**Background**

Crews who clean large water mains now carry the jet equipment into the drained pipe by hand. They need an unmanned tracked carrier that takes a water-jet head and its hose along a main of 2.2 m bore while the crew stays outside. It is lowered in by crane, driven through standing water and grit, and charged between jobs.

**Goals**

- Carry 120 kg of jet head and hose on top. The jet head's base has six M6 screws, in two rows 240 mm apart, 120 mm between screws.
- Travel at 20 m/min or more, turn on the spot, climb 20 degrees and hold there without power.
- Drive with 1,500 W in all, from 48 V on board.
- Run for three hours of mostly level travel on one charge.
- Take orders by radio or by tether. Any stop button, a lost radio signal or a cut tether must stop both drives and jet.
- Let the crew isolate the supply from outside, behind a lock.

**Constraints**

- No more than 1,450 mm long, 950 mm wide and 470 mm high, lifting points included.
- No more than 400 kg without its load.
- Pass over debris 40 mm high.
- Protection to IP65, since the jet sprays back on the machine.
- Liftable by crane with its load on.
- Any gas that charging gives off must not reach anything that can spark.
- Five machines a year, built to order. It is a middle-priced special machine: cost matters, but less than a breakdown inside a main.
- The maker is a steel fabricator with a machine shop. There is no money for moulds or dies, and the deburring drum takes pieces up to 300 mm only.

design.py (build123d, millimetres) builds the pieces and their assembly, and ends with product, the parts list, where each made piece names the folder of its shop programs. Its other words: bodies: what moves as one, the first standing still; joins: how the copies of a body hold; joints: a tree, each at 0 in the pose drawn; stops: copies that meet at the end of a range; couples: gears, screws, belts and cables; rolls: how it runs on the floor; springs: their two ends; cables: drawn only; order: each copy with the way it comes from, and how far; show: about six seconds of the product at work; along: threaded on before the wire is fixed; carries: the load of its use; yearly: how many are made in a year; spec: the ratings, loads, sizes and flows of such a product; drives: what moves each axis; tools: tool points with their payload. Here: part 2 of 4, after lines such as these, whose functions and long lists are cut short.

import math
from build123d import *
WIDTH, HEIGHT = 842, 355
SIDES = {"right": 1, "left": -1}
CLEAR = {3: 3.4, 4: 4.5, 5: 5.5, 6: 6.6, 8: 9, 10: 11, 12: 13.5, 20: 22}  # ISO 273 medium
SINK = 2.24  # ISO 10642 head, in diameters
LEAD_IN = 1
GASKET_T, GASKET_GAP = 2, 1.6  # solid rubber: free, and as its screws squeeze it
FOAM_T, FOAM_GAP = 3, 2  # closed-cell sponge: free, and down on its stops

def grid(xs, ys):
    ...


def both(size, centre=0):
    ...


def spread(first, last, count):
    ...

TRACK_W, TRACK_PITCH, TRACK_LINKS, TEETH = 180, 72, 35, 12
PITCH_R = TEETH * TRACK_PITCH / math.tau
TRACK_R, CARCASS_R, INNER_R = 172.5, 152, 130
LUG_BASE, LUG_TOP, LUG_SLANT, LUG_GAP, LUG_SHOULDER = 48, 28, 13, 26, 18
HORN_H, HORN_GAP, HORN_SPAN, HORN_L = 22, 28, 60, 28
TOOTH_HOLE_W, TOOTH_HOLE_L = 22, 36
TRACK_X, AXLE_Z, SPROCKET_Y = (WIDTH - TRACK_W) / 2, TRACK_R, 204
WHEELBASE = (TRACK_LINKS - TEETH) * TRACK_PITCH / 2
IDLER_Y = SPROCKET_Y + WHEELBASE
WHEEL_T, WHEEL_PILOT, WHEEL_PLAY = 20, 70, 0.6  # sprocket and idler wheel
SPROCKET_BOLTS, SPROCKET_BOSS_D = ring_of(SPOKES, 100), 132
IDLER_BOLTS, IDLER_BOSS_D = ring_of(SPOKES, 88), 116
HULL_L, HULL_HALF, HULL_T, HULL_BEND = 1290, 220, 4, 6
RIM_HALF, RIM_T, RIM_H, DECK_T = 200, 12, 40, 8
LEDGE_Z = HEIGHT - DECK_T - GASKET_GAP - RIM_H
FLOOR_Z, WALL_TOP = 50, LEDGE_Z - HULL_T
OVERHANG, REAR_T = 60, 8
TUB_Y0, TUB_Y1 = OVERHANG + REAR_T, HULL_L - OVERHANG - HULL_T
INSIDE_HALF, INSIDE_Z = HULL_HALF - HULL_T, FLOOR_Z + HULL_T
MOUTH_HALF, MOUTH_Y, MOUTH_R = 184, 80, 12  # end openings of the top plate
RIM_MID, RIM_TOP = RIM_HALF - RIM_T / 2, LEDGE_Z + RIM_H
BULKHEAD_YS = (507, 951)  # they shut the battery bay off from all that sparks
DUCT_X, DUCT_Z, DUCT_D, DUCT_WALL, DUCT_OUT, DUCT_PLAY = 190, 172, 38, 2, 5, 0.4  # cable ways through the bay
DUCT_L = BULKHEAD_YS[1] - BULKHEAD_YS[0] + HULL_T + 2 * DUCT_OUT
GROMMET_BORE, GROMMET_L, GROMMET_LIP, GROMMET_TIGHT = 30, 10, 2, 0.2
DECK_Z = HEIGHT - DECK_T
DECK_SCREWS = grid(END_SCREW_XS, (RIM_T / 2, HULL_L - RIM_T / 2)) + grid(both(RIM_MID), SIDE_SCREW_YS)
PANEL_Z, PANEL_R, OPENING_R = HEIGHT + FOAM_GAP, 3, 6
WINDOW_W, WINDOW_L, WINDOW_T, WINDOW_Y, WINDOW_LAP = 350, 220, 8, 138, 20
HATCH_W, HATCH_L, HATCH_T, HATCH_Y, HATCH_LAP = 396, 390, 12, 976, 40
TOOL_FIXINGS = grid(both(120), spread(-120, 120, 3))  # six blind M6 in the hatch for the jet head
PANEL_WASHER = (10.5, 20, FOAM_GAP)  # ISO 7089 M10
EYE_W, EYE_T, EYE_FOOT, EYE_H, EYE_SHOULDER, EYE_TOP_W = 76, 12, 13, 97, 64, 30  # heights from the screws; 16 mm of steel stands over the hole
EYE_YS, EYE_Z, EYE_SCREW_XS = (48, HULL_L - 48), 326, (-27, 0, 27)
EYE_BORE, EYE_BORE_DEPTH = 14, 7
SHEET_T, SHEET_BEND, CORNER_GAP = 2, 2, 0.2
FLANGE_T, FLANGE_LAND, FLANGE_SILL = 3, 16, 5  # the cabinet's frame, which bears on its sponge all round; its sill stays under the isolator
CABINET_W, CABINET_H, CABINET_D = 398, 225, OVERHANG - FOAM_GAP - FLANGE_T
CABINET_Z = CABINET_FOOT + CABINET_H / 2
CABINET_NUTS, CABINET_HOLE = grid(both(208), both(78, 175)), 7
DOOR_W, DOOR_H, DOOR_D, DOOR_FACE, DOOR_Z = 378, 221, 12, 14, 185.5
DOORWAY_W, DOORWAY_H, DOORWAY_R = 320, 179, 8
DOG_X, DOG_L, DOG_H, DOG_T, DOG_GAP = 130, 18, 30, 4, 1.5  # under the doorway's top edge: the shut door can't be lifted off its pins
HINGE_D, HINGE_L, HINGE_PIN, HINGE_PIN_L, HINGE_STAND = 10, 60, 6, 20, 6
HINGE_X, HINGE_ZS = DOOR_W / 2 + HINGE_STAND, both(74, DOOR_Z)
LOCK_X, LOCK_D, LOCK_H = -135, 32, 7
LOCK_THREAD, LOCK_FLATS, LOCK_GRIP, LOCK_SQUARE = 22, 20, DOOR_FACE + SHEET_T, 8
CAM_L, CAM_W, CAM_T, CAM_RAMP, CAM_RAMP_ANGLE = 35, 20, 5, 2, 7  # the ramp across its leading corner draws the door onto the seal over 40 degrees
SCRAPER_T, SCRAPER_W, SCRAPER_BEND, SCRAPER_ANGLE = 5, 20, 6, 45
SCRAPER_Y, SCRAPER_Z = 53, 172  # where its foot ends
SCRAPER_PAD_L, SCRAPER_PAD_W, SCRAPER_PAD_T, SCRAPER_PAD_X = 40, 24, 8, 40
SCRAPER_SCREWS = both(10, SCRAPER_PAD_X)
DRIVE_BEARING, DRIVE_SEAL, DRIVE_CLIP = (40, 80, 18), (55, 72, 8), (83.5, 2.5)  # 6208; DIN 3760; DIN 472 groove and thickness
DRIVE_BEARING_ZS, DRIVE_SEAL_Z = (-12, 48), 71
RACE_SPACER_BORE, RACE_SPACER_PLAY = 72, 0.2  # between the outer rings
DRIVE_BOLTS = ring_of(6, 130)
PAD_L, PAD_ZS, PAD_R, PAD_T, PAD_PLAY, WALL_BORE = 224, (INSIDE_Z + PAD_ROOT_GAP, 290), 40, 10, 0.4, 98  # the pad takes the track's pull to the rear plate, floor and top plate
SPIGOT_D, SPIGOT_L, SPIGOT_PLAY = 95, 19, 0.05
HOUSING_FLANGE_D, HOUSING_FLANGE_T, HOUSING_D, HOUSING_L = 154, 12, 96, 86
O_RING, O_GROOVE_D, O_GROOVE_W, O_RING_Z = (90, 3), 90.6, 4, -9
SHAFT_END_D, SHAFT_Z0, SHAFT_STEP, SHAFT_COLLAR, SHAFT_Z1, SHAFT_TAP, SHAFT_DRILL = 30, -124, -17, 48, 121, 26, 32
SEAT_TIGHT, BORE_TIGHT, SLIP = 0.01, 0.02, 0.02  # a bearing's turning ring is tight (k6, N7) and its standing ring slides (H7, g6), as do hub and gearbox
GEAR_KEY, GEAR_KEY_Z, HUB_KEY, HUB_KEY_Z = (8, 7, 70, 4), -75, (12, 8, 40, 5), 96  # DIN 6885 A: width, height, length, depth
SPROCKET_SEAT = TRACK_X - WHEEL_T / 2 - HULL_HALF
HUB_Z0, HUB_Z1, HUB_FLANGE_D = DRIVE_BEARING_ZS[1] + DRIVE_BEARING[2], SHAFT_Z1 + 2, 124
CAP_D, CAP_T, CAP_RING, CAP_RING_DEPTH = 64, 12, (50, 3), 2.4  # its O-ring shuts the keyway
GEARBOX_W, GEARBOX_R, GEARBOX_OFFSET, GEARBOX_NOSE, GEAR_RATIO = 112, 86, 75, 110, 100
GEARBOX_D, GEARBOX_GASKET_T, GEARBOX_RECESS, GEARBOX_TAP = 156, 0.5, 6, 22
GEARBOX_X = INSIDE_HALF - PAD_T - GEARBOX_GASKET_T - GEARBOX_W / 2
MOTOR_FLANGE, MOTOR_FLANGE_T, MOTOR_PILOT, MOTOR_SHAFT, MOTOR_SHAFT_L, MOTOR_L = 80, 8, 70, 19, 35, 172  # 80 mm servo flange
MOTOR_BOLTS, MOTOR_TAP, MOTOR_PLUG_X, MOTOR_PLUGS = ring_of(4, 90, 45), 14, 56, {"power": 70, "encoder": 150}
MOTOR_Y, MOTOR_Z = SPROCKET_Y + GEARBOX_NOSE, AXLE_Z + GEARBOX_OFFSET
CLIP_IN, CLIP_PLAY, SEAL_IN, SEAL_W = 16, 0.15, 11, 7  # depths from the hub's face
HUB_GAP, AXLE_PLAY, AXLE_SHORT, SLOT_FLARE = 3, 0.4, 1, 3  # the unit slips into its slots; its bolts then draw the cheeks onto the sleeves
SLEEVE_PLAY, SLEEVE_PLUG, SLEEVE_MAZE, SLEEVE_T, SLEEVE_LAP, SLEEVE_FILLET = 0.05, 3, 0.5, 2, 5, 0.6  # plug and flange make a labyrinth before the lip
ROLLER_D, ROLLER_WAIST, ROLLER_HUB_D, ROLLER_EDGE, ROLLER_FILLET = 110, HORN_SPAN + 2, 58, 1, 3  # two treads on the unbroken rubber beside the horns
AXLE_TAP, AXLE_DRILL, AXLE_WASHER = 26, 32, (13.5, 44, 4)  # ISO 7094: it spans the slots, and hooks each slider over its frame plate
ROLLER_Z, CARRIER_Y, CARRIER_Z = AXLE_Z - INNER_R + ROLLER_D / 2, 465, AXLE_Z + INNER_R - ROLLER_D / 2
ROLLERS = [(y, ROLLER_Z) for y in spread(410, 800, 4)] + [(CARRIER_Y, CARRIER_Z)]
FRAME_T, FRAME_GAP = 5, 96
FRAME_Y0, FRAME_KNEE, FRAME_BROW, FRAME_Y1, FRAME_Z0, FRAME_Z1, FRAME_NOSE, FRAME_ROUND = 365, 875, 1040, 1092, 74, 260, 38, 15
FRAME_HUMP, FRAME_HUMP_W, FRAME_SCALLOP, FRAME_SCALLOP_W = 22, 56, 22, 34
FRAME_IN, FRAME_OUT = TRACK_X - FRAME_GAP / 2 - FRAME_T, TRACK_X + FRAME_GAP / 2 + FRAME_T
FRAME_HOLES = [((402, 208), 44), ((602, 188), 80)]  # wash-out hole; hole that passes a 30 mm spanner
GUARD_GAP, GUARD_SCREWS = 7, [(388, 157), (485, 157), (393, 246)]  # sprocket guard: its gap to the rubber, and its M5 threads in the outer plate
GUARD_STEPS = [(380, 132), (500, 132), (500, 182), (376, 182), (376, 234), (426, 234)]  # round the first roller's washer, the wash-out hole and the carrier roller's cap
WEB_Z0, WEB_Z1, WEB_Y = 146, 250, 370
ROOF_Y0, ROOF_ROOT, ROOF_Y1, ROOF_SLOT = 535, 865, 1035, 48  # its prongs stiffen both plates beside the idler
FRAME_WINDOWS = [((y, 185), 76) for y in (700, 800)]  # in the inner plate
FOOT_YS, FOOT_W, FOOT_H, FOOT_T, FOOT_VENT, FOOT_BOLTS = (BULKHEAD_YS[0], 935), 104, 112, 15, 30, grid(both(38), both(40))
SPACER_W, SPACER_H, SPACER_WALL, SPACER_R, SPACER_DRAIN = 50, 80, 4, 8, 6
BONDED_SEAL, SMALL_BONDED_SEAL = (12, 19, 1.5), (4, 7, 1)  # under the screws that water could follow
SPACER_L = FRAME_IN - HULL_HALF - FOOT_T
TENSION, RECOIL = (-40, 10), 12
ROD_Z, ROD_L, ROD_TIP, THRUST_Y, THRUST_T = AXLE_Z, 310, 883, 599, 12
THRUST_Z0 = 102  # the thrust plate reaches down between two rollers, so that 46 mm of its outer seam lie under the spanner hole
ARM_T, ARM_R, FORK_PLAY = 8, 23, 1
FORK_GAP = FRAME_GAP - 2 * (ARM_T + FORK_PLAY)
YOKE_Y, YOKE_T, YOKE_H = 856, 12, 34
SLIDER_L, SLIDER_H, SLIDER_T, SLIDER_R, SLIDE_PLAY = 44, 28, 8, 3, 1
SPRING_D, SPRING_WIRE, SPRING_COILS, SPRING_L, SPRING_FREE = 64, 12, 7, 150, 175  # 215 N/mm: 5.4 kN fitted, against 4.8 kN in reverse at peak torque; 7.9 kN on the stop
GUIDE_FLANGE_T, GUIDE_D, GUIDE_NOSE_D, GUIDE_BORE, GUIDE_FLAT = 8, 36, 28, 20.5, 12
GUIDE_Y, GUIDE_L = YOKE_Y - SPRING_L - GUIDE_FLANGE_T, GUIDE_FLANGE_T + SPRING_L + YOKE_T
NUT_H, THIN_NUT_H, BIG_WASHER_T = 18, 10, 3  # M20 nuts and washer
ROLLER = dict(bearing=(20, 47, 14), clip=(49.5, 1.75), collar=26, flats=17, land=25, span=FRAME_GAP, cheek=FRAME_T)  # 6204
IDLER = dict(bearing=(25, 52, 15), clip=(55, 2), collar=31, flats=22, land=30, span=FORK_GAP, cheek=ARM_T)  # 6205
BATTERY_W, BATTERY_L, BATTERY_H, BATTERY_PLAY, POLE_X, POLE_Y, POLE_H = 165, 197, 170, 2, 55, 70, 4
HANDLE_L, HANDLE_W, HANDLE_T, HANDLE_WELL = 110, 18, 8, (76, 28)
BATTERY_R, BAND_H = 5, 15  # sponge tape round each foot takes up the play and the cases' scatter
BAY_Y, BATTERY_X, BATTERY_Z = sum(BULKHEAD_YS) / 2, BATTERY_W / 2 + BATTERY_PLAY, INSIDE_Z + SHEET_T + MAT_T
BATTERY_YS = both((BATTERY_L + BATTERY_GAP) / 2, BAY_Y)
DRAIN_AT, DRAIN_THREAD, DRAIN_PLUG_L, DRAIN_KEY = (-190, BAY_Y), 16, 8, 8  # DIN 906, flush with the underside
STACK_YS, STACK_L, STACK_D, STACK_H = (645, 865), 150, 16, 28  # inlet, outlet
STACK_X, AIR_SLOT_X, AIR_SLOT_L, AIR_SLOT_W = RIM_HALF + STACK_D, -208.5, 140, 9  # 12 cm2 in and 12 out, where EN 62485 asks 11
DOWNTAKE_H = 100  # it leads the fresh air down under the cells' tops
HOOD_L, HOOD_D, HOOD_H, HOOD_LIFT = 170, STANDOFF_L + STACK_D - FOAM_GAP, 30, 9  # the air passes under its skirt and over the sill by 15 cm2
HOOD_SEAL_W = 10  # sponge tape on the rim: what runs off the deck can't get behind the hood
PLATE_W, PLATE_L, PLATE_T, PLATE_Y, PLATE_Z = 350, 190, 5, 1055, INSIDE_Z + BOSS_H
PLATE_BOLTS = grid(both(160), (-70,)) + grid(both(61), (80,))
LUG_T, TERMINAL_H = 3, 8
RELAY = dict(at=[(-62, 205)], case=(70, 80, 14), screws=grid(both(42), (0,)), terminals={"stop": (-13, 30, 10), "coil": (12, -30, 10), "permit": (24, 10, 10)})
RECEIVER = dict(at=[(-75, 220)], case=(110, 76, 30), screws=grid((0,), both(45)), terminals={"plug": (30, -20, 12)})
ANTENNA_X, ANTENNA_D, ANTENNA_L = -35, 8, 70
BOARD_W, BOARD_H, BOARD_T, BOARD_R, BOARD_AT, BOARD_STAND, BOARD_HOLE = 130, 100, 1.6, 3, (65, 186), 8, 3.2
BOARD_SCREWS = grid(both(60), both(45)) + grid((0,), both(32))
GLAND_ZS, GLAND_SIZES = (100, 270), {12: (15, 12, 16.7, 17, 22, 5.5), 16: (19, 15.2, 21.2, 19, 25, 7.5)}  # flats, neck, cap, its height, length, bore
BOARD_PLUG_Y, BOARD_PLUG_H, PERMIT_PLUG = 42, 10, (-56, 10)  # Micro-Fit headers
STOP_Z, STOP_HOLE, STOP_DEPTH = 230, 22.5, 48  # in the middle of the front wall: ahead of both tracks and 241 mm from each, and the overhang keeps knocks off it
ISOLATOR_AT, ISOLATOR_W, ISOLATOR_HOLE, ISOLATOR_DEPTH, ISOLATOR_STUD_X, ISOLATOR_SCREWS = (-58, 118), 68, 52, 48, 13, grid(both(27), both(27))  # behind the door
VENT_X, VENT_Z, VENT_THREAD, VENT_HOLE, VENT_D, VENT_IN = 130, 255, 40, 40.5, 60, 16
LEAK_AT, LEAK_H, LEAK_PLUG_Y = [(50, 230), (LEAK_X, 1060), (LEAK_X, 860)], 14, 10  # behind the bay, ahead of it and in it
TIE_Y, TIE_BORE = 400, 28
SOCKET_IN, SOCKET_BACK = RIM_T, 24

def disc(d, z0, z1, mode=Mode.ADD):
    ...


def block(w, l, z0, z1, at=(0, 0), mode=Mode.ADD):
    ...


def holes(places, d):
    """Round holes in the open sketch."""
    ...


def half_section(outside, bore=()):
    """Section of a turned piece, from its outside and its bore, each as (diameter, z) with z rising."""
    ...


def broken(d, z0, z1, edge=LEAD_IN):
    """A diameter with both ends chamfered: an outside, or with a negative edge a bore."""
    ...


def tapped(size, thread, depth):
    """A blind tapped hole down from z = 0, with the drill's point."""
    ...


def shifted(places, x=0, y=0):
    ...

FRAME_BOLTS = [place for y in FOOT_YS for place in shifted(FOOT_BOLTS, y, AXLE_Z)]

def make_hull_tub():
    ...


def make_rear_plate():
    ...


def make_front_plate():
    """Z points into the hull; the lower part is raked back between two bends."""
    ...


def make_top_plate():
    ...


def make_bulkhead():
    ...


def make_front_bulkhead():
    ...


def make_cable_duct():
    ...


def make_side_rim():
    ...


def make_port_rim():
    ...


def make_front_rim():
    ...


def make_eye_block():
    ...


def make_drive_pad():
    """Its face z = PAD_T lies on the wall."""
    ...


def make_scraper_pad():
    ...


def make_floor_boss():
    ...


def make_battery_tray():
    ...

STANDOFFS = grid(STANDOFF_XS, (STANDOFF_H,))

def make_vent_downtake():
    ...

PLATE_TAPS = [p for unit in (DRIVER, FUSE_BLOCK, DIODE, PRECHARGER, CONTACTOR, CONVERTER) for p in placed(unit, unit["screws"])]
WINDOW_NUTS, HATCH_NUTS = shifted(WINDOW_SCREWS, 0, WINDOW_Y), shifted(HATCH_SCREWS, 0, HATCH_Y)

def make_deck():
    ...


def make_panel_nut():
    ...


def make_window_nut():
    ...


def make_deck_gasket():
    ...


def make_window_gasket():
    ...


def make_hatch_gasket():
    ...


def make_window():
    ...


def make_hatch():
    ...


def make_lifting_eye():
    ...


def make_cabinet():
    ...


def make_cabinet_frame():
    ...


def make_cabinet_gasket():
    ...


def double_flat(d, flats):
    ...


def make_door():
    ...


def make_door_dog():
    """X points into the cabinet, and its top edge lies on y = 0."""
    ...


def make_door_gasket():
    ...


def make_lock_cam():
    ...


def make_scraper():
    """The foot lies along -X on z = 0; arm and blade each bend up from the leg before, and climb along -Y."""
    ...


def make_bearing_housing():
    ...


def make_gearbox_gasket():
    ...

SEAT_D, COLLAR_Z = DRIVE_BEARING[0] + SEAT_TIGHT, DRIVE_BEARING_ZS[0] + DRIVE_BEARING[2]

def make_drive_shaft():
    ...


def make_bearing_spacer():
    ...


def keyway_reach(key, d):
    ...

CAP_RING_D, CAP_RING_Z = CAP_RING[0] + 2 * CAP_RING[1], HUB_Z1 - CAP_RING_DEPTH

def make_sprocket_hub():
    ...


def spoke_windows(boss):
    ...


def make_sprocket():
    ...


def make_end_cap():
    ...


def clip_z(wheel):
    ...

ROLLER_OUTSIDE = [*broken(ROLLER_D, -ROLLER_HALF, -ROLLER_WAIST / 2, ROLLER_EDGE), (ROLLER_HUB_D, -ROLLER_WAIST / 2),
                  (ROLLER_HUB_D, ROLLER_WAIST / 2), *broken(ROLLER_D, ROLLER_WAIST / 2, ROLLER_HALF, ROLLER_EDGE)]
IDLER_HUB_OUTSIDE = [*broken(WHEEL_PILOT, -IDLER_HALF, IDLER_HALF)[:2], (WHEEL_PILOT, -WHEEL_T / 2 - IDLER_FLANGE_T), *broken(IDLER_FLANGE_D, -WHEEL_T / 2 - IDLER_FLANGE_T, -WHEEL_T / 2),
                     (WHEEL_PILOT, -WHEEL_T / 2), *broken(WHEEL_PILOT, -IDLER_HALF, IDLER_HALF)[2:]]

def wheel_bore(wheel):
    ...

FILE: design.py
def clip_grooves(wheel):
    (groove, thickness), z = wheel["clip"], clip_z(wheel)
    for way in (1, -1):
        disc(groove, way * z, way * (z + thickness + CLIP_PLAY), Mode.SUBTRACT)


def circles(part, d):
    """Its round edges of this diameter, from the lowest up."""
    return part.edges().filter_by(GeomType.CIRCLE).filter_by(lambda edge: math.isclose(edge.radius, d / 2)).sort_by(Axis.Z)


def make_roller():
    with BuildPart() as roller:
        revolve(half_section(ROLLER_OUTSIDE, wheel_bore(ROLLER)), Axis.Z)
        fillet(circles(roller, ROLLER_HUB_D), ROLLER_FILLET)
        clip_grooves(ROLLER)
    return roller.part


def make_idler_hub():
    with BuildPart() as hub:
        revolve(half_section(IDLER_HUB_OUTSIDE, wheel_bore(IDLER)), Axis.Z)
        clip_grooves(IDLER)
        with Locations(*IDLER_BOLTS):
            Hole(8 / 2)
    return hub.part


def make_idler_wheel():
    with BuildPart() as wheel:
        with BuildSketch():
            Circle(INNER_R)
            holes([(0, 0)], WHEEL_PILOT + WHEEL_PLAY)
            add(spoke_windows(IDLER_BOSS_D), mode=Mode.SUBTRACT)
            holes(IDLER_BOLTS, CLEAR[8])
        extrude(amount=WHEEL_T)
    return wheel.part


def axle_outside(wheel):
    (bore, _, width), end = wheel["bearing"], wheel["span"] / 2 + wheel["cheek"] - AXLE_SHORT
    d, z = bore - SLIP, clip_z(wheel) - width
    ends = broken(d, -end, end, 0.8)
    return [*ends[:2], (d, -z), (wheel["collar"], -z), (wheel["collar"], z), (d, z), *ends[2:]]


def flats_z(wheel):
    """Where an axle's flats begin, inside its sleeve."""
    return wheel["span"] / 2 - AXLE_SHORT


def axle(wheel):
    outside = axle_outside(wheel)
    end, d = outside[-1][1], wheel["bearing"][0]
    with BuildPart() as pin:
        revolve(half_section(outside), Axis.Z)
        with Locations(Pos(0, 0, end), Location((0, 0, -end), (180, 0, 0))):
            add(tapped(12, AXLE_TAP, AXLE_DRILL), mode=Mode.SUBTRACT)
            for x in both((wheel["flats"] + d) / 2):
                block(d, d, flats_z(wheel) - end, 0, (x, 0), Mode.SUBTRACT)
    return pin.part


def make_roller_axle():
    return axle(ROLLER)


def make_idler_axle():
    return axle(IDLER)


SLEEVE_L, SLEEVE_LAND_L = CLIP_IN + HUB_GAP - AXLE_PLAY / 2, CLIP_IN - SLEEVE_PLUG


def sleeve_outside(wheel):
    """From the bearing's inner ring to the cheek: lead for the lip, seal land, plug, flange."""
    land, bore = wheel["land"], wheel["bearing"][1]
    plug, flange = bore - 2 * SLEEVE_MAZE, bore + SLEEVE_LAP
    return [(land - LEAD_IN, 0), (land, 2 * LEAD_IN), (land, SLEEVE_LAND_L), (plug, SLEEVE_LAND_L), (plug, SLEEVE_L - SLEEVE_T), (flange, SLEEVE_L - SLEEVE_T), *broken(flange, 0, SLEEVE_L, 0.5)[2:]]


def sleeve_bore(wheel):
    return broken(wheel["bearing"][0] + SLEEVE_PLAY, 0, SLEEVE_L, -0.3)


def sleeve(wheel):
    with BuildPart() as part:
        revolve(half_section(sleeve_outside(wheel), sleeve_bore(wheel)), Axis.Z)
        fillet([circles(part, d)[-1] for d in (wheel["land"], wheel["bearing"][1] - 2 * SLEEVE_MAZE)], SLEEVE_FILLET)
    return part.part


def make_roller_sleeve():
    return sleeve(ROLLER)


def make_idler_sleeve():
    return sleeve(IDLER)


# Track frame and tensioner


def axle_slot(wheel, depth):
    """Open toward +Y, with a flared mouth: it keeps the axle from turning, and the load holds the axle against its end."""
    half = (wheel["flats"] + AXLE_PLAY) / 2
    side = [(half, 0), (half, depth - SLOT_FLARE), (half + 2 * SLOT_FLARE, depth + SLOT_FLARE)]
    with BuildSketch() as slot:
        add(double_flat(wheel["bearing"][0] + AXLE_PLAY / 2, 2 * half))
        Polygon(*side, *[(-x, y) for x, y in side[::-1]], align=None)
    return slot.sketch


def frame_plate(openings):
    with BuildPart() as plate:
        with BuildSketch() as outline:
            between = [(a[0] + b[0]) / 2 for a, b in zip(ROLLERS[:3], ROLLERS[1:4])]
            scallops = [p for y in between for p in ((y - FRAME_SCALLOP_W / 2 - FRAME_SCALLOP, FRAME_Z0), (y - FRAME_SCALLOP_W / 2, FRAME_Z0 + FRAME_SCALLOP),
                                                     (y + FRAME_SCALLOP_W / 2, FRAME_Z0 + FRAME_SCALLOP), (y + FRAME_SCALLOP_W / 2 + FRAME_SCALLOP, FRAME_Z0))]
            hump = [(CARRIER_Y + FRAME_HUMP_W / 2 + FRAME_HUMP, FRAME_Z1), (CARRIER_Y + FRAME_HUMP_W / 2, FRAME_Z1 + FRAME_HUMP),
                    (CARRIER_Y - FRAME_HUMP_W / 2, FRAME_Z1 + FRAME_HUMP), (CARRIER_Y - FRAME_HUMP_W / 2 - FRAME_HUMP, FRAME_Z1)]
            Polygon((FRAME_Y0, FRAME_Z0), *scallops, (FRAME_KNEE, FRAME_Z0), (FRAME_Y1, AXLE_Z - FRAME_NOSE), (FRAME_Y1, AXLE_Z + FRAME_NOSE),
                    (FRAME_BROW, FRAME_Z1), *hump, (FRAME_Y0, FRAME_Z1), align=None)
            fillet(outline.vertices(), FRAME_ROUND)
            with Locations((IDLER_Y + sum(TENSION) / 2, AXLE_Z)):
                RectangleRounded(SLIDER_L + TENSION[1] - TENSION[0], SLIDER_H + SLIDE_PLAY, SLIDER_R, mode=Mode.SUBTRACT)
            with Locations(*ROLLERS[:-1]):
                add(axle_slot(ROLLER, ROLLER_Z - FRAME_Z0), rotation=180, mode=Mode.SUBTRACT)
            with Locations(ROLLERS[-1]):
                add(axle_slot(ROLLER, FRAME_Z1 + FRAME_HUMP - CARRIER_Z), mode=Mode.SUBTRACT)
            for place, d in openings:
                holes([place], d)
        extrude(amount=FRAME_T)
    return plate.part


def make_outer_frame_plate():
    return frame_plate(FRAME_HOLES + [(place, 5) for place in GUARD_SCREWS])


def make_sprocket_guard():
    """Drawn in place, as the frame plates are."""
    half = INNER_R - GUARD_GAP
    rear, low, high = SPROCKET_Y - half, AXLE_Z - half, AXLE_Z + half
    with BuildPart() as guard:
        with BuildSketch() as outline:
            Polygon((rear, low), (GUARD_STEPS[0][0], low), *GUARD_STEPS, (GUARD_STEPS[-1][0], high), (rear, high), align=None)
            fillet(outline.vertices().filter_by(lambda v: v.X > SPROCKET_Y), OPENING_R)
            fillet(outline.vertices().group_by(Axis.X)[0], half - 1)
            holes(GUARD_SCREWS, CLEAR[5])
        extrude(amount=FRAME_T)
    return guard.part


def make_inner_frame_plate():
    return frame_plate([((y, AXLE_Z), FOOT_VENT) for y in FOOT_YS] + FRAME_WINDOWS)


def make_frame_roof():
    with BuildPart() as roof:
        with BuildSketch():
            Rectangle(FRAME_GAP, ROOF_Y1 - ROOF_Y0, align=(Align.CENTER, Align.MAX))
            SlotOverall(2 * (ROOF_Y1 - ROOF_ROOT), ROOF_SLOT, rotation=90, mode=Mode.SUBTRACT)
        extrude(amount=FRAME_T)
    return roof.part


def make_frame_web():
    with BuildPart() as web:
        block(FRAME_GAP, WEB_Z1 - WEB_Z0, 0, FRAME_T)
    return web.part


def rod_plate(thickness, foot):
    with BuildPart() as plate:
        with BuildSketch():
            with Locations((0, (foot + WEB_Z1) / 2 - ROD_Z)):
                Rectangle(FRAME_GAP, WEB_Z1 - foot)
            holes([(0, 0)], CLEAR[20])
        extrude(amount=thickness)
    return plate.part


def make_thrust_plate():
    return rod_plate(THRUST_T, THRUST_Z0)


def make_nut_keeper():
    return rod_plate(FRAME_T, WEB_Z0)


def make_frame_spacer():
    with BuildPart() as spacer:
        with BuildSketch():
            RectangleRounded(SPACER_W, SPACER_H, SPACER_R)
            RectangleRounded(SPACER_W - 2 * SPACER_WALL, SPACER_H - 2 * SPACER_WALL, SPACER_R - SPACER_WALL, mode=Mode.SUBTRACT)
        extrude(amount=SPACER_L)
        with Locations(Location((0, -SPACER_H / 2, SPACER_L / 2), (90, 0, 0))):
            Cylinder(SPACER_DRAIN / 2, 4 * SPACER_WALL, mode=Mode.SUBTRACT)
    return spacer.part


def make_frame_foot():
    with BuildPart() as foot:
        with BuildSketch():
            RectangleRounded(FOOT_W, FOOT_H, MOUTH_R)
            holes([(0, 0)], FOOT_VENT)
            holes(FOOT_BOLTS, 12)
        extrude(amount=FOOT_T)
    return foot.part


def make_fork_arm():
    with BuildPart() as arm:
        with BuildSketch():
            heel = YOKE_Y - IDLER_Y - ARM_T
            Polygon((heel, YOKE_H / 2), (heel, -YOKE_H / 2), (0, -ARM_R), (0, ARM_R), align=None)
            Circle(ARM_R)
            add(axle_slot(IDLER, ARM_R - SLOT_FLARE), rotation=-90, mode=Mode.SUBTRACT)
        extrude(amount=ARM_T)
    return arm.part


def make_fork_yoke():
    with BuildPart() as yoke:
        with BuildSketch():
            Rectangle(FORK_GAP, YOKE_H)
            Circle(SPRING_D / 2)
            holes([(0, 0)], GUIDE_NOSE_D + SLIDE_PLAY)
            with Locations((GUIDE_FLAT + SLIDE_PLAY / 2, 0)):
                Rectangle(GUIDE_NOSE_D / 2, GUIDE_NOSE_D, align=(Align.MIN, Align.CENTER))
        extrude(amount=YOKE_T)
    return yoke.part


def make_slider():
    with BuildPart() as slider:
        with BuildSketch():
            RectangleRounded(SLIDER_L, SLIDER_H, SLIDER_R)
            holes([(0, 0)], CLEAR[12])
        extrude(amount=SLIDER_T)
    return slider.part


GUIDE_STEP = GUIDE_L - YOKE_T - RECOIL
GUIDE_OUTSIDE = [*broken(SPRING_D, 0, GUIDE_FLANGE_T, 0.5), (GUIDE_D, GUIDE_FLANGE_T), *broken(GUIDE_D, 0, GUIDE_STEP, 0.5)[2:], (GUIDE_NOSE_D, GUIDE_STEP), *broken(GUIDE_NOSE_D, 0, GUIDE_L)[2:]]


def make_spring_guide():
    with BuildPart() as guide:
        revolve(half_section(GUIDE_OUTSIDE), Axis.Z)
        Hole(GUIDE_BORE / 2)
        block(GUIDE_NOSE_D, GUIDE_NOSE_D, GUIDE_STEP, GUIDE_L, (GUIDE_FLAT + GUIDE_NOSE_D / 2, 0), Mode.SUBTRACT)  # the flat keeps the rod from turning
    return guide.part


def make_recoil_spring():
    return ring(SPRING_D - 2 * SPRING_WIRE, SPRING_D, SPRING_L)


def make_control_board():
    with BuildPart() as board:
        with BuildSketch():
            RectangleRounded(BOARD_W, BOARD_H, BOARD_R)
            holes(BOARD_SCREWS, BOARD_HOLE)
        extrude(amount=BOARD_T)
    return board.part


# Bought pieces


def on_loop(run):
    """A place on the track, run along its pitch line from the rear of the sprocket over the top; Z points outward."""
    run, quarter = run % (TRACK_LINKS * TRACK_PITCH), math.pi * PITCH_R / 2
    top, front = min(max(run - quarter, 0), WHEELBASE), min(max(run - 3 * quarter - WHEELBASE, 0), WHEELBASE)
    return Location((0, top - front, 0), (90 - math.degrees((run - top - front) / PITCH_R), 0, 0))


def loop_outline(radius):
    with BuildSketch(Plane.YZ) as outline:
        with Locations((WHEELBASE / 2, 0)):
            SlotCenterToCenter(WHEELBASE, 2 * radius)
    return outline.sketch


def tread_block(side):
    slant, edge = math.tan(math.radians(LUG_SLANT)), TRACK_W / 2 + LUG_SHOULDER / 3
    with BuildPart() as lug:
        for z, length, inner in ((CARCASS_R - 6, LUG_BASE + 4, LUG_GAP / 2), (TRACK_R + 1, LUG_TOP, LUG_GAP / 2 + 6)):
            with BuildSketch(Plane.XY.offset(z)):
                corners = ((inner, -length / 2), (edge, -length / 2), (edge, length / 2), (inner, length / 2))
                Polygon(*[(side * x, y + ((edge + LUG_GAP / 2) / 2 - x) * slant) for x, y in corners][::side], align=None)
        loft(ruled=True)
    return lug.part


def guide_horns():
    with BuildPart() as horns:
        with Locations(*[Location((x, 0, INNER_R + 1), (180, 0, 0)) for x in both((HORN_SPAN + HORN_GAP) / 4)]):
            width = (HORN_SPAN - HORN_GAP) / 2
            Wedge(width, HORN_H + 1, HORN_L, width / 4, HORN_L / 4, width * 3 / 4, HORN_L * 3 / 4, rotation=(90, 0, 0), align=(Align.CENTER, Align.MIN, Align.CENTER))
    return horns.part


def make_track():
    runs = [k * TRACK_PITCH for k in range(TRACK_LINKS)]
    with BuildPart() as envelope:
        extrude(loop_outline(TRACK_R), amount=TRACK_W / 2, both=True)
        chamfer(envelope.faces().filter_by(Axis.X).edges(), LUG_SHOULDER)
    with BuildPart() as track:
        extrude(loop_outline(CARCASS_R), amount=TRACK_W / 2, both=True)
        for side in SIDES.values():
            with Locations(*[on_loop(run + TRACK_PITCH * (2 + side) / 4) for run in runs]):
                add(tread_block(side))
        add(envelope.part, mode=Mode.INTERSECT)
        extrude(loop_outline(INNER_R), amount=TRACK_W / 2, both=True, mode=Mode.SUBTRACT)
        with Locations(*[on_loop(run + TRACK_PITCH / 2) for run in runs]):
            add(guide_horns())
        with Locations(*[on_loop(run) for run in runs]):
            block(TOOTH_HOLE_W, TOOTH_HOLE_L, INNER_R - 3, CARCASS_R + 3, mode=Mode.SUBTRACT)
    return track.part


def ring(bore, outside, width):
    with BuildPart() as part:
        disc(outside, 0, width)
        Hole(bore / 2)
    return part.part


def race_diameter(bearing):
    return bearing[0] + 0.32 * (bearing[1] - bearing[0])


def inner_ring(bearing):
    return ring(bearing[0], race_diameter(bearing), bearing[2])


def outer_ring(bearing):
    """With the balls and shields, which stand back from its faces."""
    bore, outside, width = bearing
    land, shield = outside - 0.28 * (outside - bore), race_diameter(bearing) + 0.1
    with BuildPart() as part:
        revolve(half_section([(outside, 0), (outside, width)], [(land, 0), (land, 0.4), (shield, 0.4), (shield, width - 0.4), (land, width - 0.4), (land, width)]), Axis.Z)
    return part.part


def lip_seal(bore, outside, width):
    """DIN 3760 AS. Its open side, with the sprung lip, is at the top and faces the water."""
    with BuildPart() as seal:
        revolve(half_section([(outside, 0), (outside, width)], [(bore, 0), (bore + 2, 1.5), (bore + 2, width - 4), (bore, width - 2.5), (bore + 2, width - 1), (bore + 5, width - 1), (bore + 5, 2), (outside - 3, 2), (outside - 3, width)]), Axis.Z)
    return seal.part


def circlip(bore, groove, thickness):
    with BuildPart() as clip:
        with BuildSketch():
            Circle(groove / 2)
            holes([(bore / 60, 0)], groove - bore / 7)
            with Locations((groove / 2, 0)):
                Rectangle(bore / 3, bore / 4, mode=Mode.SUBTRACT)
        extrude(amount=thickness)
    return clip.part


def o_ring(bore, thickness):
    with BuildPart() as cord:
        Torus((bore + thickness) / 2, thickness / 2)
    return cord.part


def parallel_key(key):
    """Lies along Z, on x = 0."""
    with BuildPart() as part:
        with BuildSketch(Plane.YZ):
            SlotOverall(key[2], key[0], rotation=90)
        extrude(amount=key[1])
    return part.part


def hexagon(flats, z0, z1, mode=Mode.ADD):
    with BuildSketch(Plane.XY.offset(z0)) as outline:
        RegularPolygon(flats / 2, 6, major_radius=False)
    extrude(outline.sketch, amount=z1 - z0, mode=mode)


HEX_HEADS = {6: (10, 4), 12: (18, 7.5)}  # across flats, height
CAP_HEADS = {3: (5.5, 2.5), 4: (7, 3), 5: (8.5, 4), 6: (10, 5), 8: (13, 6), 10: (16, 8)}  # diameter, key
FLANGE_HEAD, FLANGE_SCREW_L = (11.8, 0.9, 2.75, 3), 8  # ISO 7380-2 M5: collar and its thickness, height, key


def shank(d, length):
    return [(d * 0.85, -length), (d, d * 0.075 - length)]


def hex_bolt(d, length):
    flats, height = HEX_HEADS[d]
    with BuildPart() as bolt:
        hexagon(flats, 0, height)
        revolve(half_section([(flats * 1.2, 0), (flats * 1.2, height - flats / 15), (flats, height)]), Axis.Z, mode=Mode.INTERSECT)
        revolve(half_section([*shank(d, length), (d, 0)]), Axis.Z)
    return bolt.part


def cap_screw(d, length):
    head, key = CAP_HEADS[d]
    with BuildPart() as screw:
        revolve(half_section([*shank(d, length), (d, 0), (head, 0), *broken(head, 0, d, d / 10)[2:]]), Axis.Z)
        hexagon(key, d * 0.45, d, Mode.SUBTRACT)
    return screw.part


def make_flange_screw():
    collar, thickness, height, key = FLANGE_HEAD
    with BuildPart() as screw:
        revolve(half_section([*shank(5, FLANGE_SCREW_L), (5, 0), (collar, 0), (collar, thickness), (collar * 0.75, thickness), (collar * 0.6, height * 0.75), (collar * 0.4, height)]), Axis.Z)
        hexagon(key, height * 0.4, height, Mode.SUBTRACT)
    return screw.part


def countersunk_screw(d, length):
    with BuildPart() as screw:
        revolve(half_section([*shank(d, length), (d, d * (1 - SINK) / 2), (d * SINK, 0)]), Axis.Z)
        hexagon(4, -2.5, 0, Mode.SUBTRACT)
    return screw.part


def nut(d, flats, height):
    with BuildPart() as part:
        hexagon(flats, 0, height)
        Hole(d / 2)
    return part.part


def make_clamp_nut():
    with BuildPart() as part:
        hexagon(13, 0, 6.8)
        disc(12, 6.8, 9.2)  # nylon insert
        Hole(8 / 2)
    return part.part


def threaded_rod(d, length):
    with BuildPart() as rod:
        revolve(half_section(broken(d, -length, 0, 0.6)), Axis.Z)
    return rod.part


def make_gearbox_case():
    """The output runs along Z; the motor comes from +X, above it."""
    with BuildPart() as case:
        with BuildSketch():
            with Locations((0, -GEARBOX_R)):
                RectangleRounded(2 * GEARBOX_R, GEARBOX_R + GEARBOX_OFFSET + 44, 30, align=(Align.CENTER, Align.MIN))
        extrude(amount=44, both=True)
        with Locations(*[(0, GEARBOX_OFFSET + 44, z) for z in spread(-30, 30, 6)]):
            Box(100, 10, 6, mode=Mode.SUBTRACT)
        disc(GEARBOX_D, -GEARBOX_W / 2, GEARBOX_W / 2)
        with Locations(Plane.YZ.location * Pos(GEARBOX_OFFSET, 0)):
            block(MOTOR_FLANGE + 4, MOTOR_FLANGE + 4, 50, GEARBOX_NOSE)
            disc(MOTOR_PILOT + SPIGOT_PLAY, GEARBOX_NOSE - 4, GEARBOX_NOSE, Mode.SUBTRACT)
            disc(34.1, 60, GEARBOX_NOSE, Mode.SUBTRACT)
            disc(26.1, -60, 60, Mode.SUBTRACT)
            with Locations(*MOTOR_BOLTS):
                disc(6, GEARBOX_NOSE - MOTOR_TAP, GEARBOX_NOSE, Mode.SUBTRACT)
        disc(128, -28, 28, Mode.SUBTRACT)
        disc(50.1, -GEARBOX_W / 2, GEARBOX_W / 2, Mode.SUBTRACT)
        for face in both(GEARBOX_W / 2):
            disc(SPIGOT_D, face, face - math.copysign(GEARBOX_RECESS, face), Mode.SUBTRACT)
            with Locations(*DRIVE_BOLTS):
                disc(10, face, face - math.copysign(GEARBOX_TAP, face), Mode.SUBTRACT)
    return case.part


def make_gearbox_output():
    half, reach = GEARBOX_W / 2 - GEARBOX_RECESS, keyway_reach(GEAR_KEY, SHAFT_END_D)
    with BuildPart() as output:
        revolve(half_section([(50, -half), (50, -27.9), (62, -27.9), (62, -14), (123, -14), (123, 14), (62, 14), (62, 27.9), (50, 27.9), (50, half)], broken(SHAFT_END_D, -half, half, -LEAD_IN)), Axis.Z)
        block(reach, GEAR_KEY[0], -half, half, (reach / 2, 0), Mode.SUBTRACT)
    return output.part


def make_gearbox_input():
    """Z counts from the motor's face toward the motor, as for the motor's own pieces."""
    with BuildPart() as pinion:
        disc(26, -GEARBOX_NOSE - 59.9, 60 - GEARBOX_NOSE + 0.1)
        disc(34, 60 - GEARBOX_NOSE + 0.1, -5)
        disc(MOTOR_SHAFT, -MOTOR_SHAFT_L, 0, Mode.SUBTRACT)
        block(6, 12.3, -MOTOR_SHAFT_L, 0, (0, 6.15), Mode.SUBTRACT)
    return pinion.part


def make_motor_case():
    with BuildPart() as motor:
        with BuildSketch():
            RectangleRounded(MOTOR_FLANGE, MOTOR_FLANGE, 3)
            holes(MOTOR_BOLTS, CLEAR[6])
        extrude(amount=MOTOR_FLANGE_T)
        with BuildSketch(Plane.XY.offset(MOTOR_FLANGE_T)):
            Rectangle(MOTOR_FLANGE, MOTOR_FLANGE)
            Rectangle(76, 76, rotation=45, mode=Mode.INTERSECT)
        extrude(amount=MOTOR_L - MOTOR_FLANGE_T - 30)
        disc(70, MOTOR_L - 30, MOTOR_L)  # encoder
        block(28, 12, 118, 124, (MOTOR_FLANGE / 2 + 14, 0))  # latching hand release of the brake, toward the aisle that the window opens
        disc(MOTOR_PILOT, -3, 0)
        for z in MOTOR_PLUGS.values():
            with Locations(Plane.YZ.location * Pos(0, z)):
                disc(20, 30, MOTOR_PLUG_X)
        disc(MOTOR_SHAFT + 0.1, -3, MOTOR_L - 10, Mode.SUBTRACT)
        disc(42, 19.9, 100.1, Mode.SUBTRACT)
        disc(58, 117.9, 124.1, Mode.SUBTRACT)
    return motor.part


def make_motor_rotor():
    with BuildPart() as rotor:
        disc(MOTOR_SHAFT, -MOTOR_SHAFT_L, MOTOR_L - 12)
        block(6, 12, 2 - MOTOR_SHAFT_L, -8, (0, 6))  # key
        disc(41, 20, 100)  # magnets
        disc(56, 118, 124)  # brake disc
    return rotor.part


def hinge_half(way):
    """Way 1 is the cabinet's half, under z = 0, with the pin; -1 the door's."""
    with BuildPart() as half:
        disc(HINGE_D, 0, -way * HINGE_L / 2)
        if way > 0:
            block(3, HINGE_STAND, -HINGE_L / 2, -2, (0, HINGE_STAND / 2))
            disc(HINGE_PIN, 0, HINGE_PIN_L)
        else:
            block(HINGE_STAND, 3, 2, HINGE_L / 2, (-HINGE_STAND / 2, 0))
            disc(HINGE_PIN + 0.1, 0, HINGE_PIN_L + 2, Mode.SUBTRACT)
    return half.part


def make_lock_housing():
    with BuildPart() as lock:
        revolve(half_section([(LOCK_D - 6, -LOCK_H), (LOCK_D, 3 - LOCK_H), (LOCK_D, 0)]), Axis.Z)
        extrude(double_flat(LOCK_THREAD, LOCK_FLATS), amount=LOCK_GRIP - 0.1)
        Hole(14.1 / 2)
        disc(18.1, -LOCK_H, -2, Mode.SUBTRACT)
    return lock.part


def make_lock_plug():
    with BuildPart() as plug:
        disc(18, -LOCK_H, -2)
        disc(14, -2, LOCK_GRIP)
        block(LOCK_SQUARE, LOCK_SQUARE, LOCK_GRIP, LOCK_GRIP + CAM_T - 0.2)
        block(2, 10, -LOCK_H, 0, mode=Mode.SUBTRACT)
        disc(5, LOCK_GRIP - 8, LOCK_GRIP + CAM_T, Mode.SUBTRACT)
    return plug.part


def make_battery():
    with BuildPart() as battery:
        with BuildSketch():
            RectangleRounded(BATTERY_W, BATTERY_L, BATTERY_R)
        extrude(amount=BATTERY_H)
        block(HANDLE_WELL[0], HANDLE_L, BATTERY_H - HANDLE_WELL[1], BATTERY_H, mode=Mode.SUBTRACT)
        block(HANDLE_W, HANDLE_L, BATTERY_H - HANDLE_T, BATTERY_H)
        with Locations(*grid((POLE_X,), both(POLE_Y))):
            disc(16, BATTERY_H, BATTERY_H + POLE_H)
    return battery.part


def make_battery_band():
    with BuildPart() as band:
        with BuildSketch():
            RectangleRounded(BATTERY_W + 2 * BATTERY_PLAY, BATTERY_L + 2 * BATTERY_PLAY, BATTERY_R + BATTERY_PLAY)
            RectangleRounded(BATTERY_W, BATTERY_L, BATTERY_R, mode=Mode.SUBTRACT)
        extrude(amount=BAND_H)
    return band.part


def cased(unit):
    """An electric unit on its foot plate, with its terminals on top."""
    width, length, height = unit["case"]
    with BuildPart() as part:
        with BuildSketch():
            xs, ys = zip(*unit["screws"])
            RectangleRounded(max(width, 2 * max(xs) + 12), max(length, 2 * max(ys) + 12), 3)
            holes(unit["screws"], CLEAR[4])
        extrude(amount=LUG_T)
        with BuildSketch():
            RectangleRounded(width, length, 3)
        extrude(amount=height)
        for x, y, size in unit["terminals"].values():
            block(size, size, height, height + TERMINAL_H, (x, y))
    return part.part

def make_receiver():
    with BuildPart() as receiver:
        add(cased(RECEIVER))
        with Locations(Location((ANTENNA_X, RECEIVER["case"][1] / -2, RECEIVER["case"][2] - ANTENNA_D / 2 - 1), (90, 0, 0))):
            disc(ANTENNA_D, 0, ANTENNA_L)
    return receiver.part


def gland(thread):
    flats, neck, cap, height, length, bore = GLAND_SIZES[thread]
    with BuildPart() as part:
        revolve(half_section([(thread, -8), (thread, 0), (neck, 3.5), (neck, 5.5), (cap, 5.5), (cap, height), (neck, length)]), Axis.Z)
        hexagon(flats, 0, 3.5)
        Hole(bore / 2)
    return part.part


def socket(thread, pins, pin_d):
    """Screwed in from behind, with its mouth flush; the plug seals in its bore and latches in the groove."""
    with BuildPart() as part:
        disc(thread, -SOCKET_IN, 0)
        hexagon(thread + 2, 0, 5)
        disc(thread - 3, 5, SOCKET_BACK)
        disc(thread - 5, -SOCKET_IN, 0, Mode.SUBTRACT)
        disc(thread - 3.5, 4 - SOCKET_IN, 6 - SOCKET_IN, Mode.SUBTRACT)
        block(2, 2, 6 - SOCKET_IN, 0, (0, thread / 2 - 3))  # polarising key
        with PolarLocations(thread / 5, pins):
            disc(pin_d, 6 - SOCKET_IN, 0)
    return part.part


def make_stop_button():
    with BuildPart() as button:
        revolve(half_section([(18, -STOP_DEPTH), (18, -16), (22, -16), (22, 0), (30, 0), (30, 10), (20, 10), (20, 18), (40, 20), (40, 27), (30, 32)]), Axis.Z)
    return button.part


def make_isolator():
    with BuildPart() as switch:
        with BuildSketch():
            RectangleRounded(ISOLATOR_W, ISOLATOR_W, OPENING_R)
            holes(ISOLATOR_SCREWS, CLEAR[4])
        extrude(amount=LUG_T)
        disc(ISOLATOR_HOLE - 1, 10 - ISOLATOR_DEPTH, 0)
        disc(46, LUG_T, 14)
        block(12, 46, 14, 32)
        with Locations(*grid(both(ISOLATOR_STUD_X), (0,))):
            disc(10, -ISOLATOR_DEPTH, 10 - ISOLATOR_DEPTH)
    return switch.part


def make_vent():
    with BuildPart() as plug:
        revolve(half_section([(VENT_THREAD, -VENT_IN), (VENT_THREAD, 0), (VENT_D, 0), (VENT_D, 17), (VENT_D - 8, 21)]), Axis.Z)
    return plug.part


def make_drain_plug():
    with BuildPart() as plug:
        revolve(half_section([(DRAIN_THREAD, 0), *broken(DRAIN_THREAD, 0, DRAIN_PLUG_L)[2:]]), Axis.Z)
        hexagon(DRAIN_KEY, 0, DRAIN_PLUG_L / 2, Mode.SUBTRACT)
    return plug.part


def make_hood_seal():
    with BuildPart() as tape:
        block(HOOD_L, HOOD_SEAL_W, 0, FOAM_T)
    return tape.part


def make_cable_tie():
    """On its mount; the loop lies round the cables that run along X."""
    stand = INSIDE_HALF - DUCT_X
    with BuildPart() as tie:
        block(25, 25, 0, 3)
        block(5, 8, 3, stand)
        with Locations(Location((0, 0, stand), (0, 90, 0))):
            Cylinder(TIE_BORE / 2 + 1.3, 5)
            Cylinder(TIE_BORE / 2, 5, mode=Mode.SUBTRACT)
    return tie.part


def make_leak_probe():
    with BuildPart() as probe:
        block(24, 40, 0, LEAK_H - 4)
        with Locations(*grid((0,), both(LEAK_PLUG_Y))):
            disc(9, LEAK_H - 4, LEAK_H)
    return probe.part


def make_grommet():
    with BuildPart() as grommet:
        shank = DUCT_D - 2 * DUCT_WALL + GROMMET_TIGHT
        revolve(half_section([*broken(shank, -GROMMET_L, 0, 0.5)[:2], (shank, 0), (DUCT_D, 0), (DUCT_D, GROMMET_LIP)], [(GROMMET_BORE, -GROMMET_L), *broken(GROMMET_BORE, 0, GROMMET_LIP, -LEAD_IN)[2:]]), Axis.Z)
    return grommet.part


# Places


def outward(side, x, y, z):
    """Z points away from the machine's middle, Y up."""
    return Plane((side * x, y, z), (0, side, 0), (side, 0, 0)).location


def inward(side, x, y, z):
    return outward(side, x, y, z) * Rot(0, 180, 0)


def lengthwise(side, x0, x1, y=0, z=0):
    """A plate between x0 and x1 on either side, with its X forward and Y up."""
    return Plane((min(side * x0, side * x1), y, z), (0, 1, 0), (1, 0, 0)).location


def aft(x, y, z):
    """Z points to the rear, Y up."""
    return Plane((x, y, z), (1, 0, 0), (0, -1, 0)).location


def fore(x, y, z):
    """Z points forward, Y down."""
    return Plane((x, y, z), (1, 0, 0), (0, 1, 0)).location


def faces_of(centre, z):
    """The two ends of a wheel or axle, the outer one first, with Z pointing away from its middle."""
    return [centre * Pos(0, 0, z), centre * Rot(0, 180, 0) * Pos(0, 0, z)]


def copies(piece, places):
    return [place * piece for place in places]


WAYS = list(SIDES.values())
DRIVES = [outward(s, HULL_HALF, SPROCKET_Y, AXLE_Z) for s in WAYS]
MOTORS = [Plane((s * GEARBOX_X, MOTOR_Y, MOTOR_Z), (-s, 0, 0), (0, 1, 0)).location for s in WAYS]
ROLLER_AT = [outward(s, TRACK_X, y, z) for s in WAYS for y, z in ROLLERS]
IDLER_AT = [outward(s, TRACK_X, IDLER_Y, AXLE_Z) for s in WAYS]
EYE_AT = [outward(s, RIM_HALF, y, EYE_Z) for s in WAYS for y in EYE_YS]
LOCK_AT = fore(LOCK_X, -DOOR_FACE, DOOR_Z)
PLATE_TOP = Pos(0, PLATE_Y, PLATE_Z + PLATE_T)
FRONT_Y, BOARD_Y = TUB_Y1 + HULL_T, OVERHANG - BOARD_STAND
PLUG_Y = BOARD_Y - BOARD_T - BOARD_PLUG_H
ROLLER_ENDS = [end for centre in ROLLER_AT for end in faces_of(centre, FRAME_GAP / 2 + FRAME_T)]
CAPPED = [2 * len(ROLLERS) * k + 2 * (len(ROLLERS) - 1) for k in range(2)]  # the carrier rollers' outer ends
WASHERED = [end for k, end in enumerate(ROLLER_ENDS) if k not in CAPPED]
FOOT_BOLTS_AT = [inward(s, INSIDE_HALF, y, z) for s in WAYS for y, z in FRAME_BOLTS]
SLIDER_ENDS = [end for centre in IDLER_AT for end in faces_of(centre, FORK_GAP / 2 + ARM_T + SLIDER_T)]
CAPS = [drive * Pos(0, 0, HUB_Z1) for drive in DRIVES] + [ROLLER_ENDS[k] for k in CAPPED]
CAP_TOPS = [cap * Pos(0, 0, CAP_T) for cap in CAPS]
RELAY_AT, RECEIVER_AT = aft(RELAY["at"][0][0], OVERHANG, RELAY["at"][0][1]), fore(RECEIVER["at"][0][0], TUB_Y0, RECEIVER["at"][0][1])
ISOLATOR_ON = aft(ISOLATOR_AT[0], OVERHANG - GASKET_GAP, ISOLATOR_AT[1])
STOP_ON, VENT_ON = fore(0, FRONT_Y, STOP_Z), fore(VENT_X, FRONT_Y, VENT_Z)
STACKS_AT = [inward(-1, STACK_X, y, LEDGE_Z) for y in STACK_YS]
STANDOFFS_AT = [stack * Pos(x, y, SHEET_T) * Rot(0, 180, 0) for stack in STACKS_AT for x, y in STANDOFFS]
BATTERIES_AT = [Location((s * BATTERY_X, y, BATTERY_Z), (0, 0, 90 - 90 * s)) for s in WAYS for y in BATTERY_YS]
DUCTS_AT = [fore(x, BAY_Y, DUCT_Z) for x in both(DUCT_X)]
UNIT_SCREWS = ([PLATE_TOP * Pos(x, y, LUG_T) for x, y in PLATE_TAPS] + [RELAY_AT * Pos(x, y, LUG_T) for x, y in RELAY["screws"]]
               + [RECEIVER_AT * Pos(x, y, LUG_T) for x, y in RECEIVER["screws"]])
ISOLATOR_SEATS = [ISOLATOR_ON * Pos(x, y, LUG_T) for x, y in ISOLATOR_SCREWS]


def on_rod(y):
    return [fore(s * TRACK_X, y, ROD_Z) for s in WAYS]


def in_ends(centres, z):
    return [end for centre in centres for end in faces_of(centre, z)]


if __name__ == "__main__":
    assembly = Compound(children=[
        Pos(0, 0, FLOOR_Z) * make_hull_tub(),  # Hull tub-1
        aft(0, TUB_Y0, 0) * make_rear_plate(),  # Rear plate-1
        aft(0, FRONT_Y, 0) * make_front_plate(),  # Front plate-1
        Pos(0, HULL_L / 2, WALL_TOP) * make_top_plate(),  # Top plate-1
        aft(0, BULKHEAD_YS[0] + HULL_T / 2, 0) * make_bulkhead(),  # Bulkhead-1
        aft(0, BULKHEAD_YS[1] + HULL_T / 2, 0) * make_front_bulkhead(),  # Front bulkhead-1
        *copies(make_cable_duct(), [duct * Pos(0, 0, -DUCT_L / 2) for duct in DUCTS_AT]),  # Cable duct
        outward(-1, INSIDE_HALF - STACK_D, STACK_YS[0], WALL_TOP - DOWNTAKE_H) * make_vent_downtake(),  # Vent downtake-1
        *copies(make_side_rim(), [Location((s * RIM_MID, HULL_L / 2, LEDGE_Z), (0, 0, 90)) for s in WAYS]),  # Side rim
        Pos(0, RIM_T / 2, LEDGE_Z) * make_port_rim(),  # Port rim-1
        Pos(0, HULL_L - RIM_T / 2, LEDGE_Z) * make_front_rim(),  # Front rim-1
        *copies(make_eye_block(), [eye * Pos(0, 0, -RIM_T) for eye in EYE_AT]),  # Eye block
        *copies(make_drive_pad(), [drive * Pos(0, 0, -HULL_T - PAD_T) for drive in DRIVES]),  # Drive pad
        *copies(make_floor_boss(), [Pos(x, y, INSIDE_Z) for x, y in shifted(PLATE_BOLTS, 0, PLATE_Y) + grid(both(BATTERY_X), (BAY_Y,))]),  # Floor boss
        outward(1, HULL_HALF, SCRAPER_Y + SCRAPER_PAD_X, SCRAPER_Z) * make_scraper_pad(),  # Scraper pad-1
        Pos(0, BAY_Y, INSIDE_Z) * make_battery_tray(),  # Battery tray-1
        Pos(0, HULL_L / 2, RIM_TOP) * make_deck_gasket(),  # Deck gasket-1
        Pos(0, 0, DECK_Z) * make_deck(),  # Deck-1
        *copies(countersunk_screw(6, 20), [Pos(x, y, HEIGHT) for x, y in DECK_SCREWS]),  # Deck screw
        *copies(make_panel_nut(), [Pos(x, y, DECK_Z) for x, y in HATCH_NUTS] + [aft(x, TUB_Y0, z) for x, z in CABINET_NUTS] + [Pos(x, HATCH_Y + y, PANEL_Z) for x, y in TOOL_FIXINGS]),  # Panel nut
        *copies(ring(*PANEL_WASHER), [Pos(x, y, HEIGHT) for x, y in HATCH_NUTS] + [aft(x, OVERHANG, z) for x, z in CABINET_NUTS]),  # Panel washer
        *copies(make_window_nut(), [Pos(x, y, DECK_Z) for x, y in WINDOW_NUTS]),  # Window nut
        Pos(0, WINDOW_Y, HEIGHT) * make_window_gasket(),  # Window gasket-1
        Pos(0, WINDOW_Y, PANEL_Z) * make_window(),  # Window-1
        *copies(make_flange_screw(), [Pos(x, y, PANEL_Z + WINDOW_T) for x, y in WINDOW_NUTS]),  # Window screw
        Pos(0, HATCH_Y, HEIGHT) * make_hatch_gasket(),  # Hatch gasket-1
        Pos(0, HATCH_Y, PANEL_Z) * make_hatch(),  # Hatch-1
        *copies(countersunk_screw(6, 20), [Pos(x, y, PANEL_Z + HATCH_T) for x, y in HATCH_NUTS]),  # Hatch screw
        *copies(make_lifting_eye(), EYE_AT),  # Lifting eye
        *copies(cap_screw(8, 25), [eye * Pos(x, 0, EYE_T - EYE_BORE_DEPTH) for eye in EYE_AT for x in EYE_SCREW_XS]),  # Eye screw
        aft(0, OVERHANG, 0) * make_cabinet_gasket(),  # Cabinet gasket-1
        fore(0, 0, CABINET_Z) * make_cabinet(),  # Cabinet-1
        aft(0, CABINET_D + FLANGE_T, 0) * make_cabinet_frame(),  # Cabinet frame-1
        *copies(cap_screw(6, 12), [aft(x, CABINET_D, z) for x, z in CABINET_NUTS]),  # Cabinet screw
        fore(0, -DOOR_FACE, DOOR_Z) * make_door(),  # Door-1
        lengthwise(1, *both(DOG_T / 2, DOG_X), SHEET_T - DOOR_FACE, DOOR_Z + DOORWAY_H / 2 - DOG_GAP) * make_door_dog(),  # Door dog-1
        aft(0, 0, DOOR_Z) * make_door_gasket(),  # Door gasket-1
        *copies(hinge_half(1), [Pos(HINGE_X, -HINGE_STAND, z) for z in HINGE_ZS]),  # Hinge pin half
        *copies(hinge_half(-1), [Pos(HINGE_X, -HINGE_STAND, z) for z in HINGE_ZS]),  # Hinge socket half
        LOCK_AT * make_lock_housing(),  # Lock housing-1
        LOCK_AT * make_lock_plug(),  # Lock plug-1
        LOCK_AT * Pos(0, 0, SHEET_T) * nut(LOCK_THREAD, 27, 5),  # Lock ring-1
        LOCK_AT * Pos(0, 0, LOCK_GRIP) * make_lock_cam(),  # Lock cam-1
        LOCK_AT * Pos(0, 0, LOCK_GRIP + CAM_T) * make_flange_screw(),  # Cam screw-1
        Plane((HULL_HALF + SCRAPER_PAD_T, SCRAPER_Y, SCRAPER_Z), (0, -1, 0), (1, 0, 0)).location * make_scraper(),  # Scraper-1
        *copies(hex_bolt(6, 12), [outward(1, HULL_HALF + SCRAPER_PAD_T + SCRAPER_T, SCRAPER_Y + y, SCRAPER_Z) for y in SCRAPER_SCREWS]),  # Scraper screw
        *copies(make_track(), [Pos(s * TRACK_X, SPROCKET_Y, AXLE_Z) for s in WAYS]),  # Track
        *copies(make_gearbox_case(), [lengthwise(s, GEARBOX_X, GEARBOX_X, SPROCKET_Y, AXLE_Z) for s in WAYS]),  # Gearbox case
        *copies(make_gearbox_output(), [outward(s, GEARBOX_X, SPROCKET_Y, AXLE_Z) for s in WAYS]),  # Gearbox output
        *copies(make_gearbox_input(), MOTORS),  # Gearbox input
        *copies(make_motor_case(), MOTORS),  # Motor case
        *copies(make_motor_rotor(), MOTORS),  # Motor rotor
        *copies(cap_screw(6, 20), [motor * Pos(x, y, MOTOR_FLANGE_T) for motor in MOTORS for x, y in MOTOR_BOLTS]),  # Motor screw
        *copies(make_gearbox_gasket(), [drive * Pos(0, 0, -HULL_T - PAD_T - GEARBOX_GASKET_T) for drive in DRIVES]),  # Gearbox gasket
        *copies(make_bearing_housing(), DRIVES),  # Bearing housing
        *copies(cap_screw(10, 45), [drive * Pos(x, y, HOUSING_FLANGE_T) for drive in DRIVES for x, y in DRIVE_BOLTS]),  # Housing screw
        *copies(o_ring(*O_RING), [drive * Pos(0, 0, O_RING_Z) for drive in DRIVES]),  # Housing O-ring
        *copies(make_drive_shaft(), DRIVES),  # Drive shaft
        *copies(inner_ring(DRIVE_BEARING), [drive * Pos(0, 0, z) for drive in DRIVES for z in DRIVE_BEARING_ZS]),  # Drive bearing inner
        *copies(outer_ring(DRIVE_BEARING), [drive * Pos(0, 0, z) for drive in DRIVES for z in DRIVE_BEARING_ZS]),  # Drive bearing outer
        *copies(make_bearing_spacer(), [drive * Pos(0, 0, COLLAR_Z + RACE_SPACER_PLAY / 2) for drive in DRIVES]),  # Bearing spacer
        *copies(circlip(DRIVE_BEARING[1], *DRIVE_CLIP), [drive * Pos(0, 0, DRIVE_BEARING_ZS[0] - DRIVE_CLIP[1]) for drive in DRIVES]),  # Drive circlip
        *copies(lip_seal(*DRIVE_SEAL), [drive * Pos(0, 0, DRIVE_SEAL_Z) for drive in DRIVES]),  # Drive seal
        *copies(parallel_key(GEAR_KEY), [drive * Pos(SHAFT_END_D / 2 - GEAR_KEY[3], 0, GEAR_KEY_Z) for drive in DRIVES]),  # Gearbox key
        *copies(parallel_key(HUB_KEY), [drive * Pos(DRIVE_BEARING[0] / 2 - HUB_KEY[3], 0, HUB_KEY_Z) for drive in DRIVES]),  # Hub key
        *copies(make_sprocket_hub(), DRIVES),  # Sprocket hub
        *copies(make_sprocket(), [drive * Pos(0, 0, SPROCKET_SEAT) for drive in DRIVES]),  # Sprocket
        *copies(cap_screw(10, 30), [drive * Pos(x, y, SPROCKET_SEAT + WHEEL_T) for drive in DRIVES for x, y in SPROCKET_BOLTS]),  # Sprocket screw
        *copies(o_ring(*CAP_RING), [drive * Pos(0, 0, CAP_RING_Z + CAP_RING_DEPTH / 2) for drive in DRIVES]),  # Cap O-ring
        *copies(make_end_cap(), CAPS),  # End cap
        *copies(hex_bolt(12, 35), [top * Pos(0, 0, BONDED_SEAL[2]) for top in CAP_TOPS[:len(DRIVES)]] + CAP_TOPS[len(DRIVES):]),  # Cap bolt
        *copies(make_inner_frame_plate(), [lengthwise(s, FRAME_IN, FRAME_IN + FRAME_T) for s in WAYS]),  # Inner frame plate
        *copies(make_outer_frame_plate(), [lengthwise(s, FRAME_OUT, FRAME_OUT - FRAME_T) for s in WAYS]),  # Outer frame plate
        *copies(make_sprocket_guard(), [lengthwise(s, FRAME_OUT, FRAME_OUT + FRAME_T) for s in WAYS]),  # Sprocket guard
        *copies(cap_screw(5, 12), [outward(s, FRAME_OUT + FRAME_T, y, z) for s in WAYS for y, z in GUARD_SCREWS]),  # Guard screw
        *copies(make_frame_roof(), [Pos(s * TRACK_X, ROOF_Y1, WEB_Z1) for s in WAYS]),  # Frame roof
        *copies(make_frame_web(), [fore(s * TRACK_X, WEB_Y, (WEB_Z0 + WEB_Z1) / 2) for s in WAYS]),  # Frame web
        *copies(make_thrust_plate(), [aft(s * TRACK_X, THRUST_Y + THRUST_T, ROD_Z) for s in WAYS]),  # Thrust plate
        *copies(make_nut_keeper(), [aft(s * TRACK_X, THRUST_Y + THRUST_T + NUT_H + SLIDE_PLAY + FRAME_T, ROD_Z) for s in WAYS]),  # Nut keeper
        *copies(make_frame_spacer(), [outward(s, HULL_HALF + FOOT_T, y, AXLE_Z) for s in WAYS for y in FOOT_YS]),  # Frame spacer
        *copies(make_frame_foot(), [outward(s, HULL_HALF, y, AXLE_Z) for s in WAYS for y in FOOT_YS]),  # Frame foot
        *copies(make_roller(), ROLLER_AT),  # Roller
        *copies(make_roller_axle(), ROLLER_AT),  # Roller axle
        *copies(inner_ring(ROLLER["bearing"]), in_ends(ROLLER_AT, clip_z(ROLLER) - ROLLER["bearing"][2])),  # Roller bearing inner
        *copies(outer_ring(ROLLER["bearing"]), in_ends(ROLLER_AT, clip_z(ROLLER) - ROLLER["bearing"][2])),  # Roller bearing outer
        *copies(circlip(ROLLER["bearing"][1], *ROLLER["clip"]), in_ends(ROLLER_AT, clip_z(ROLLER))),  # Roller circlip
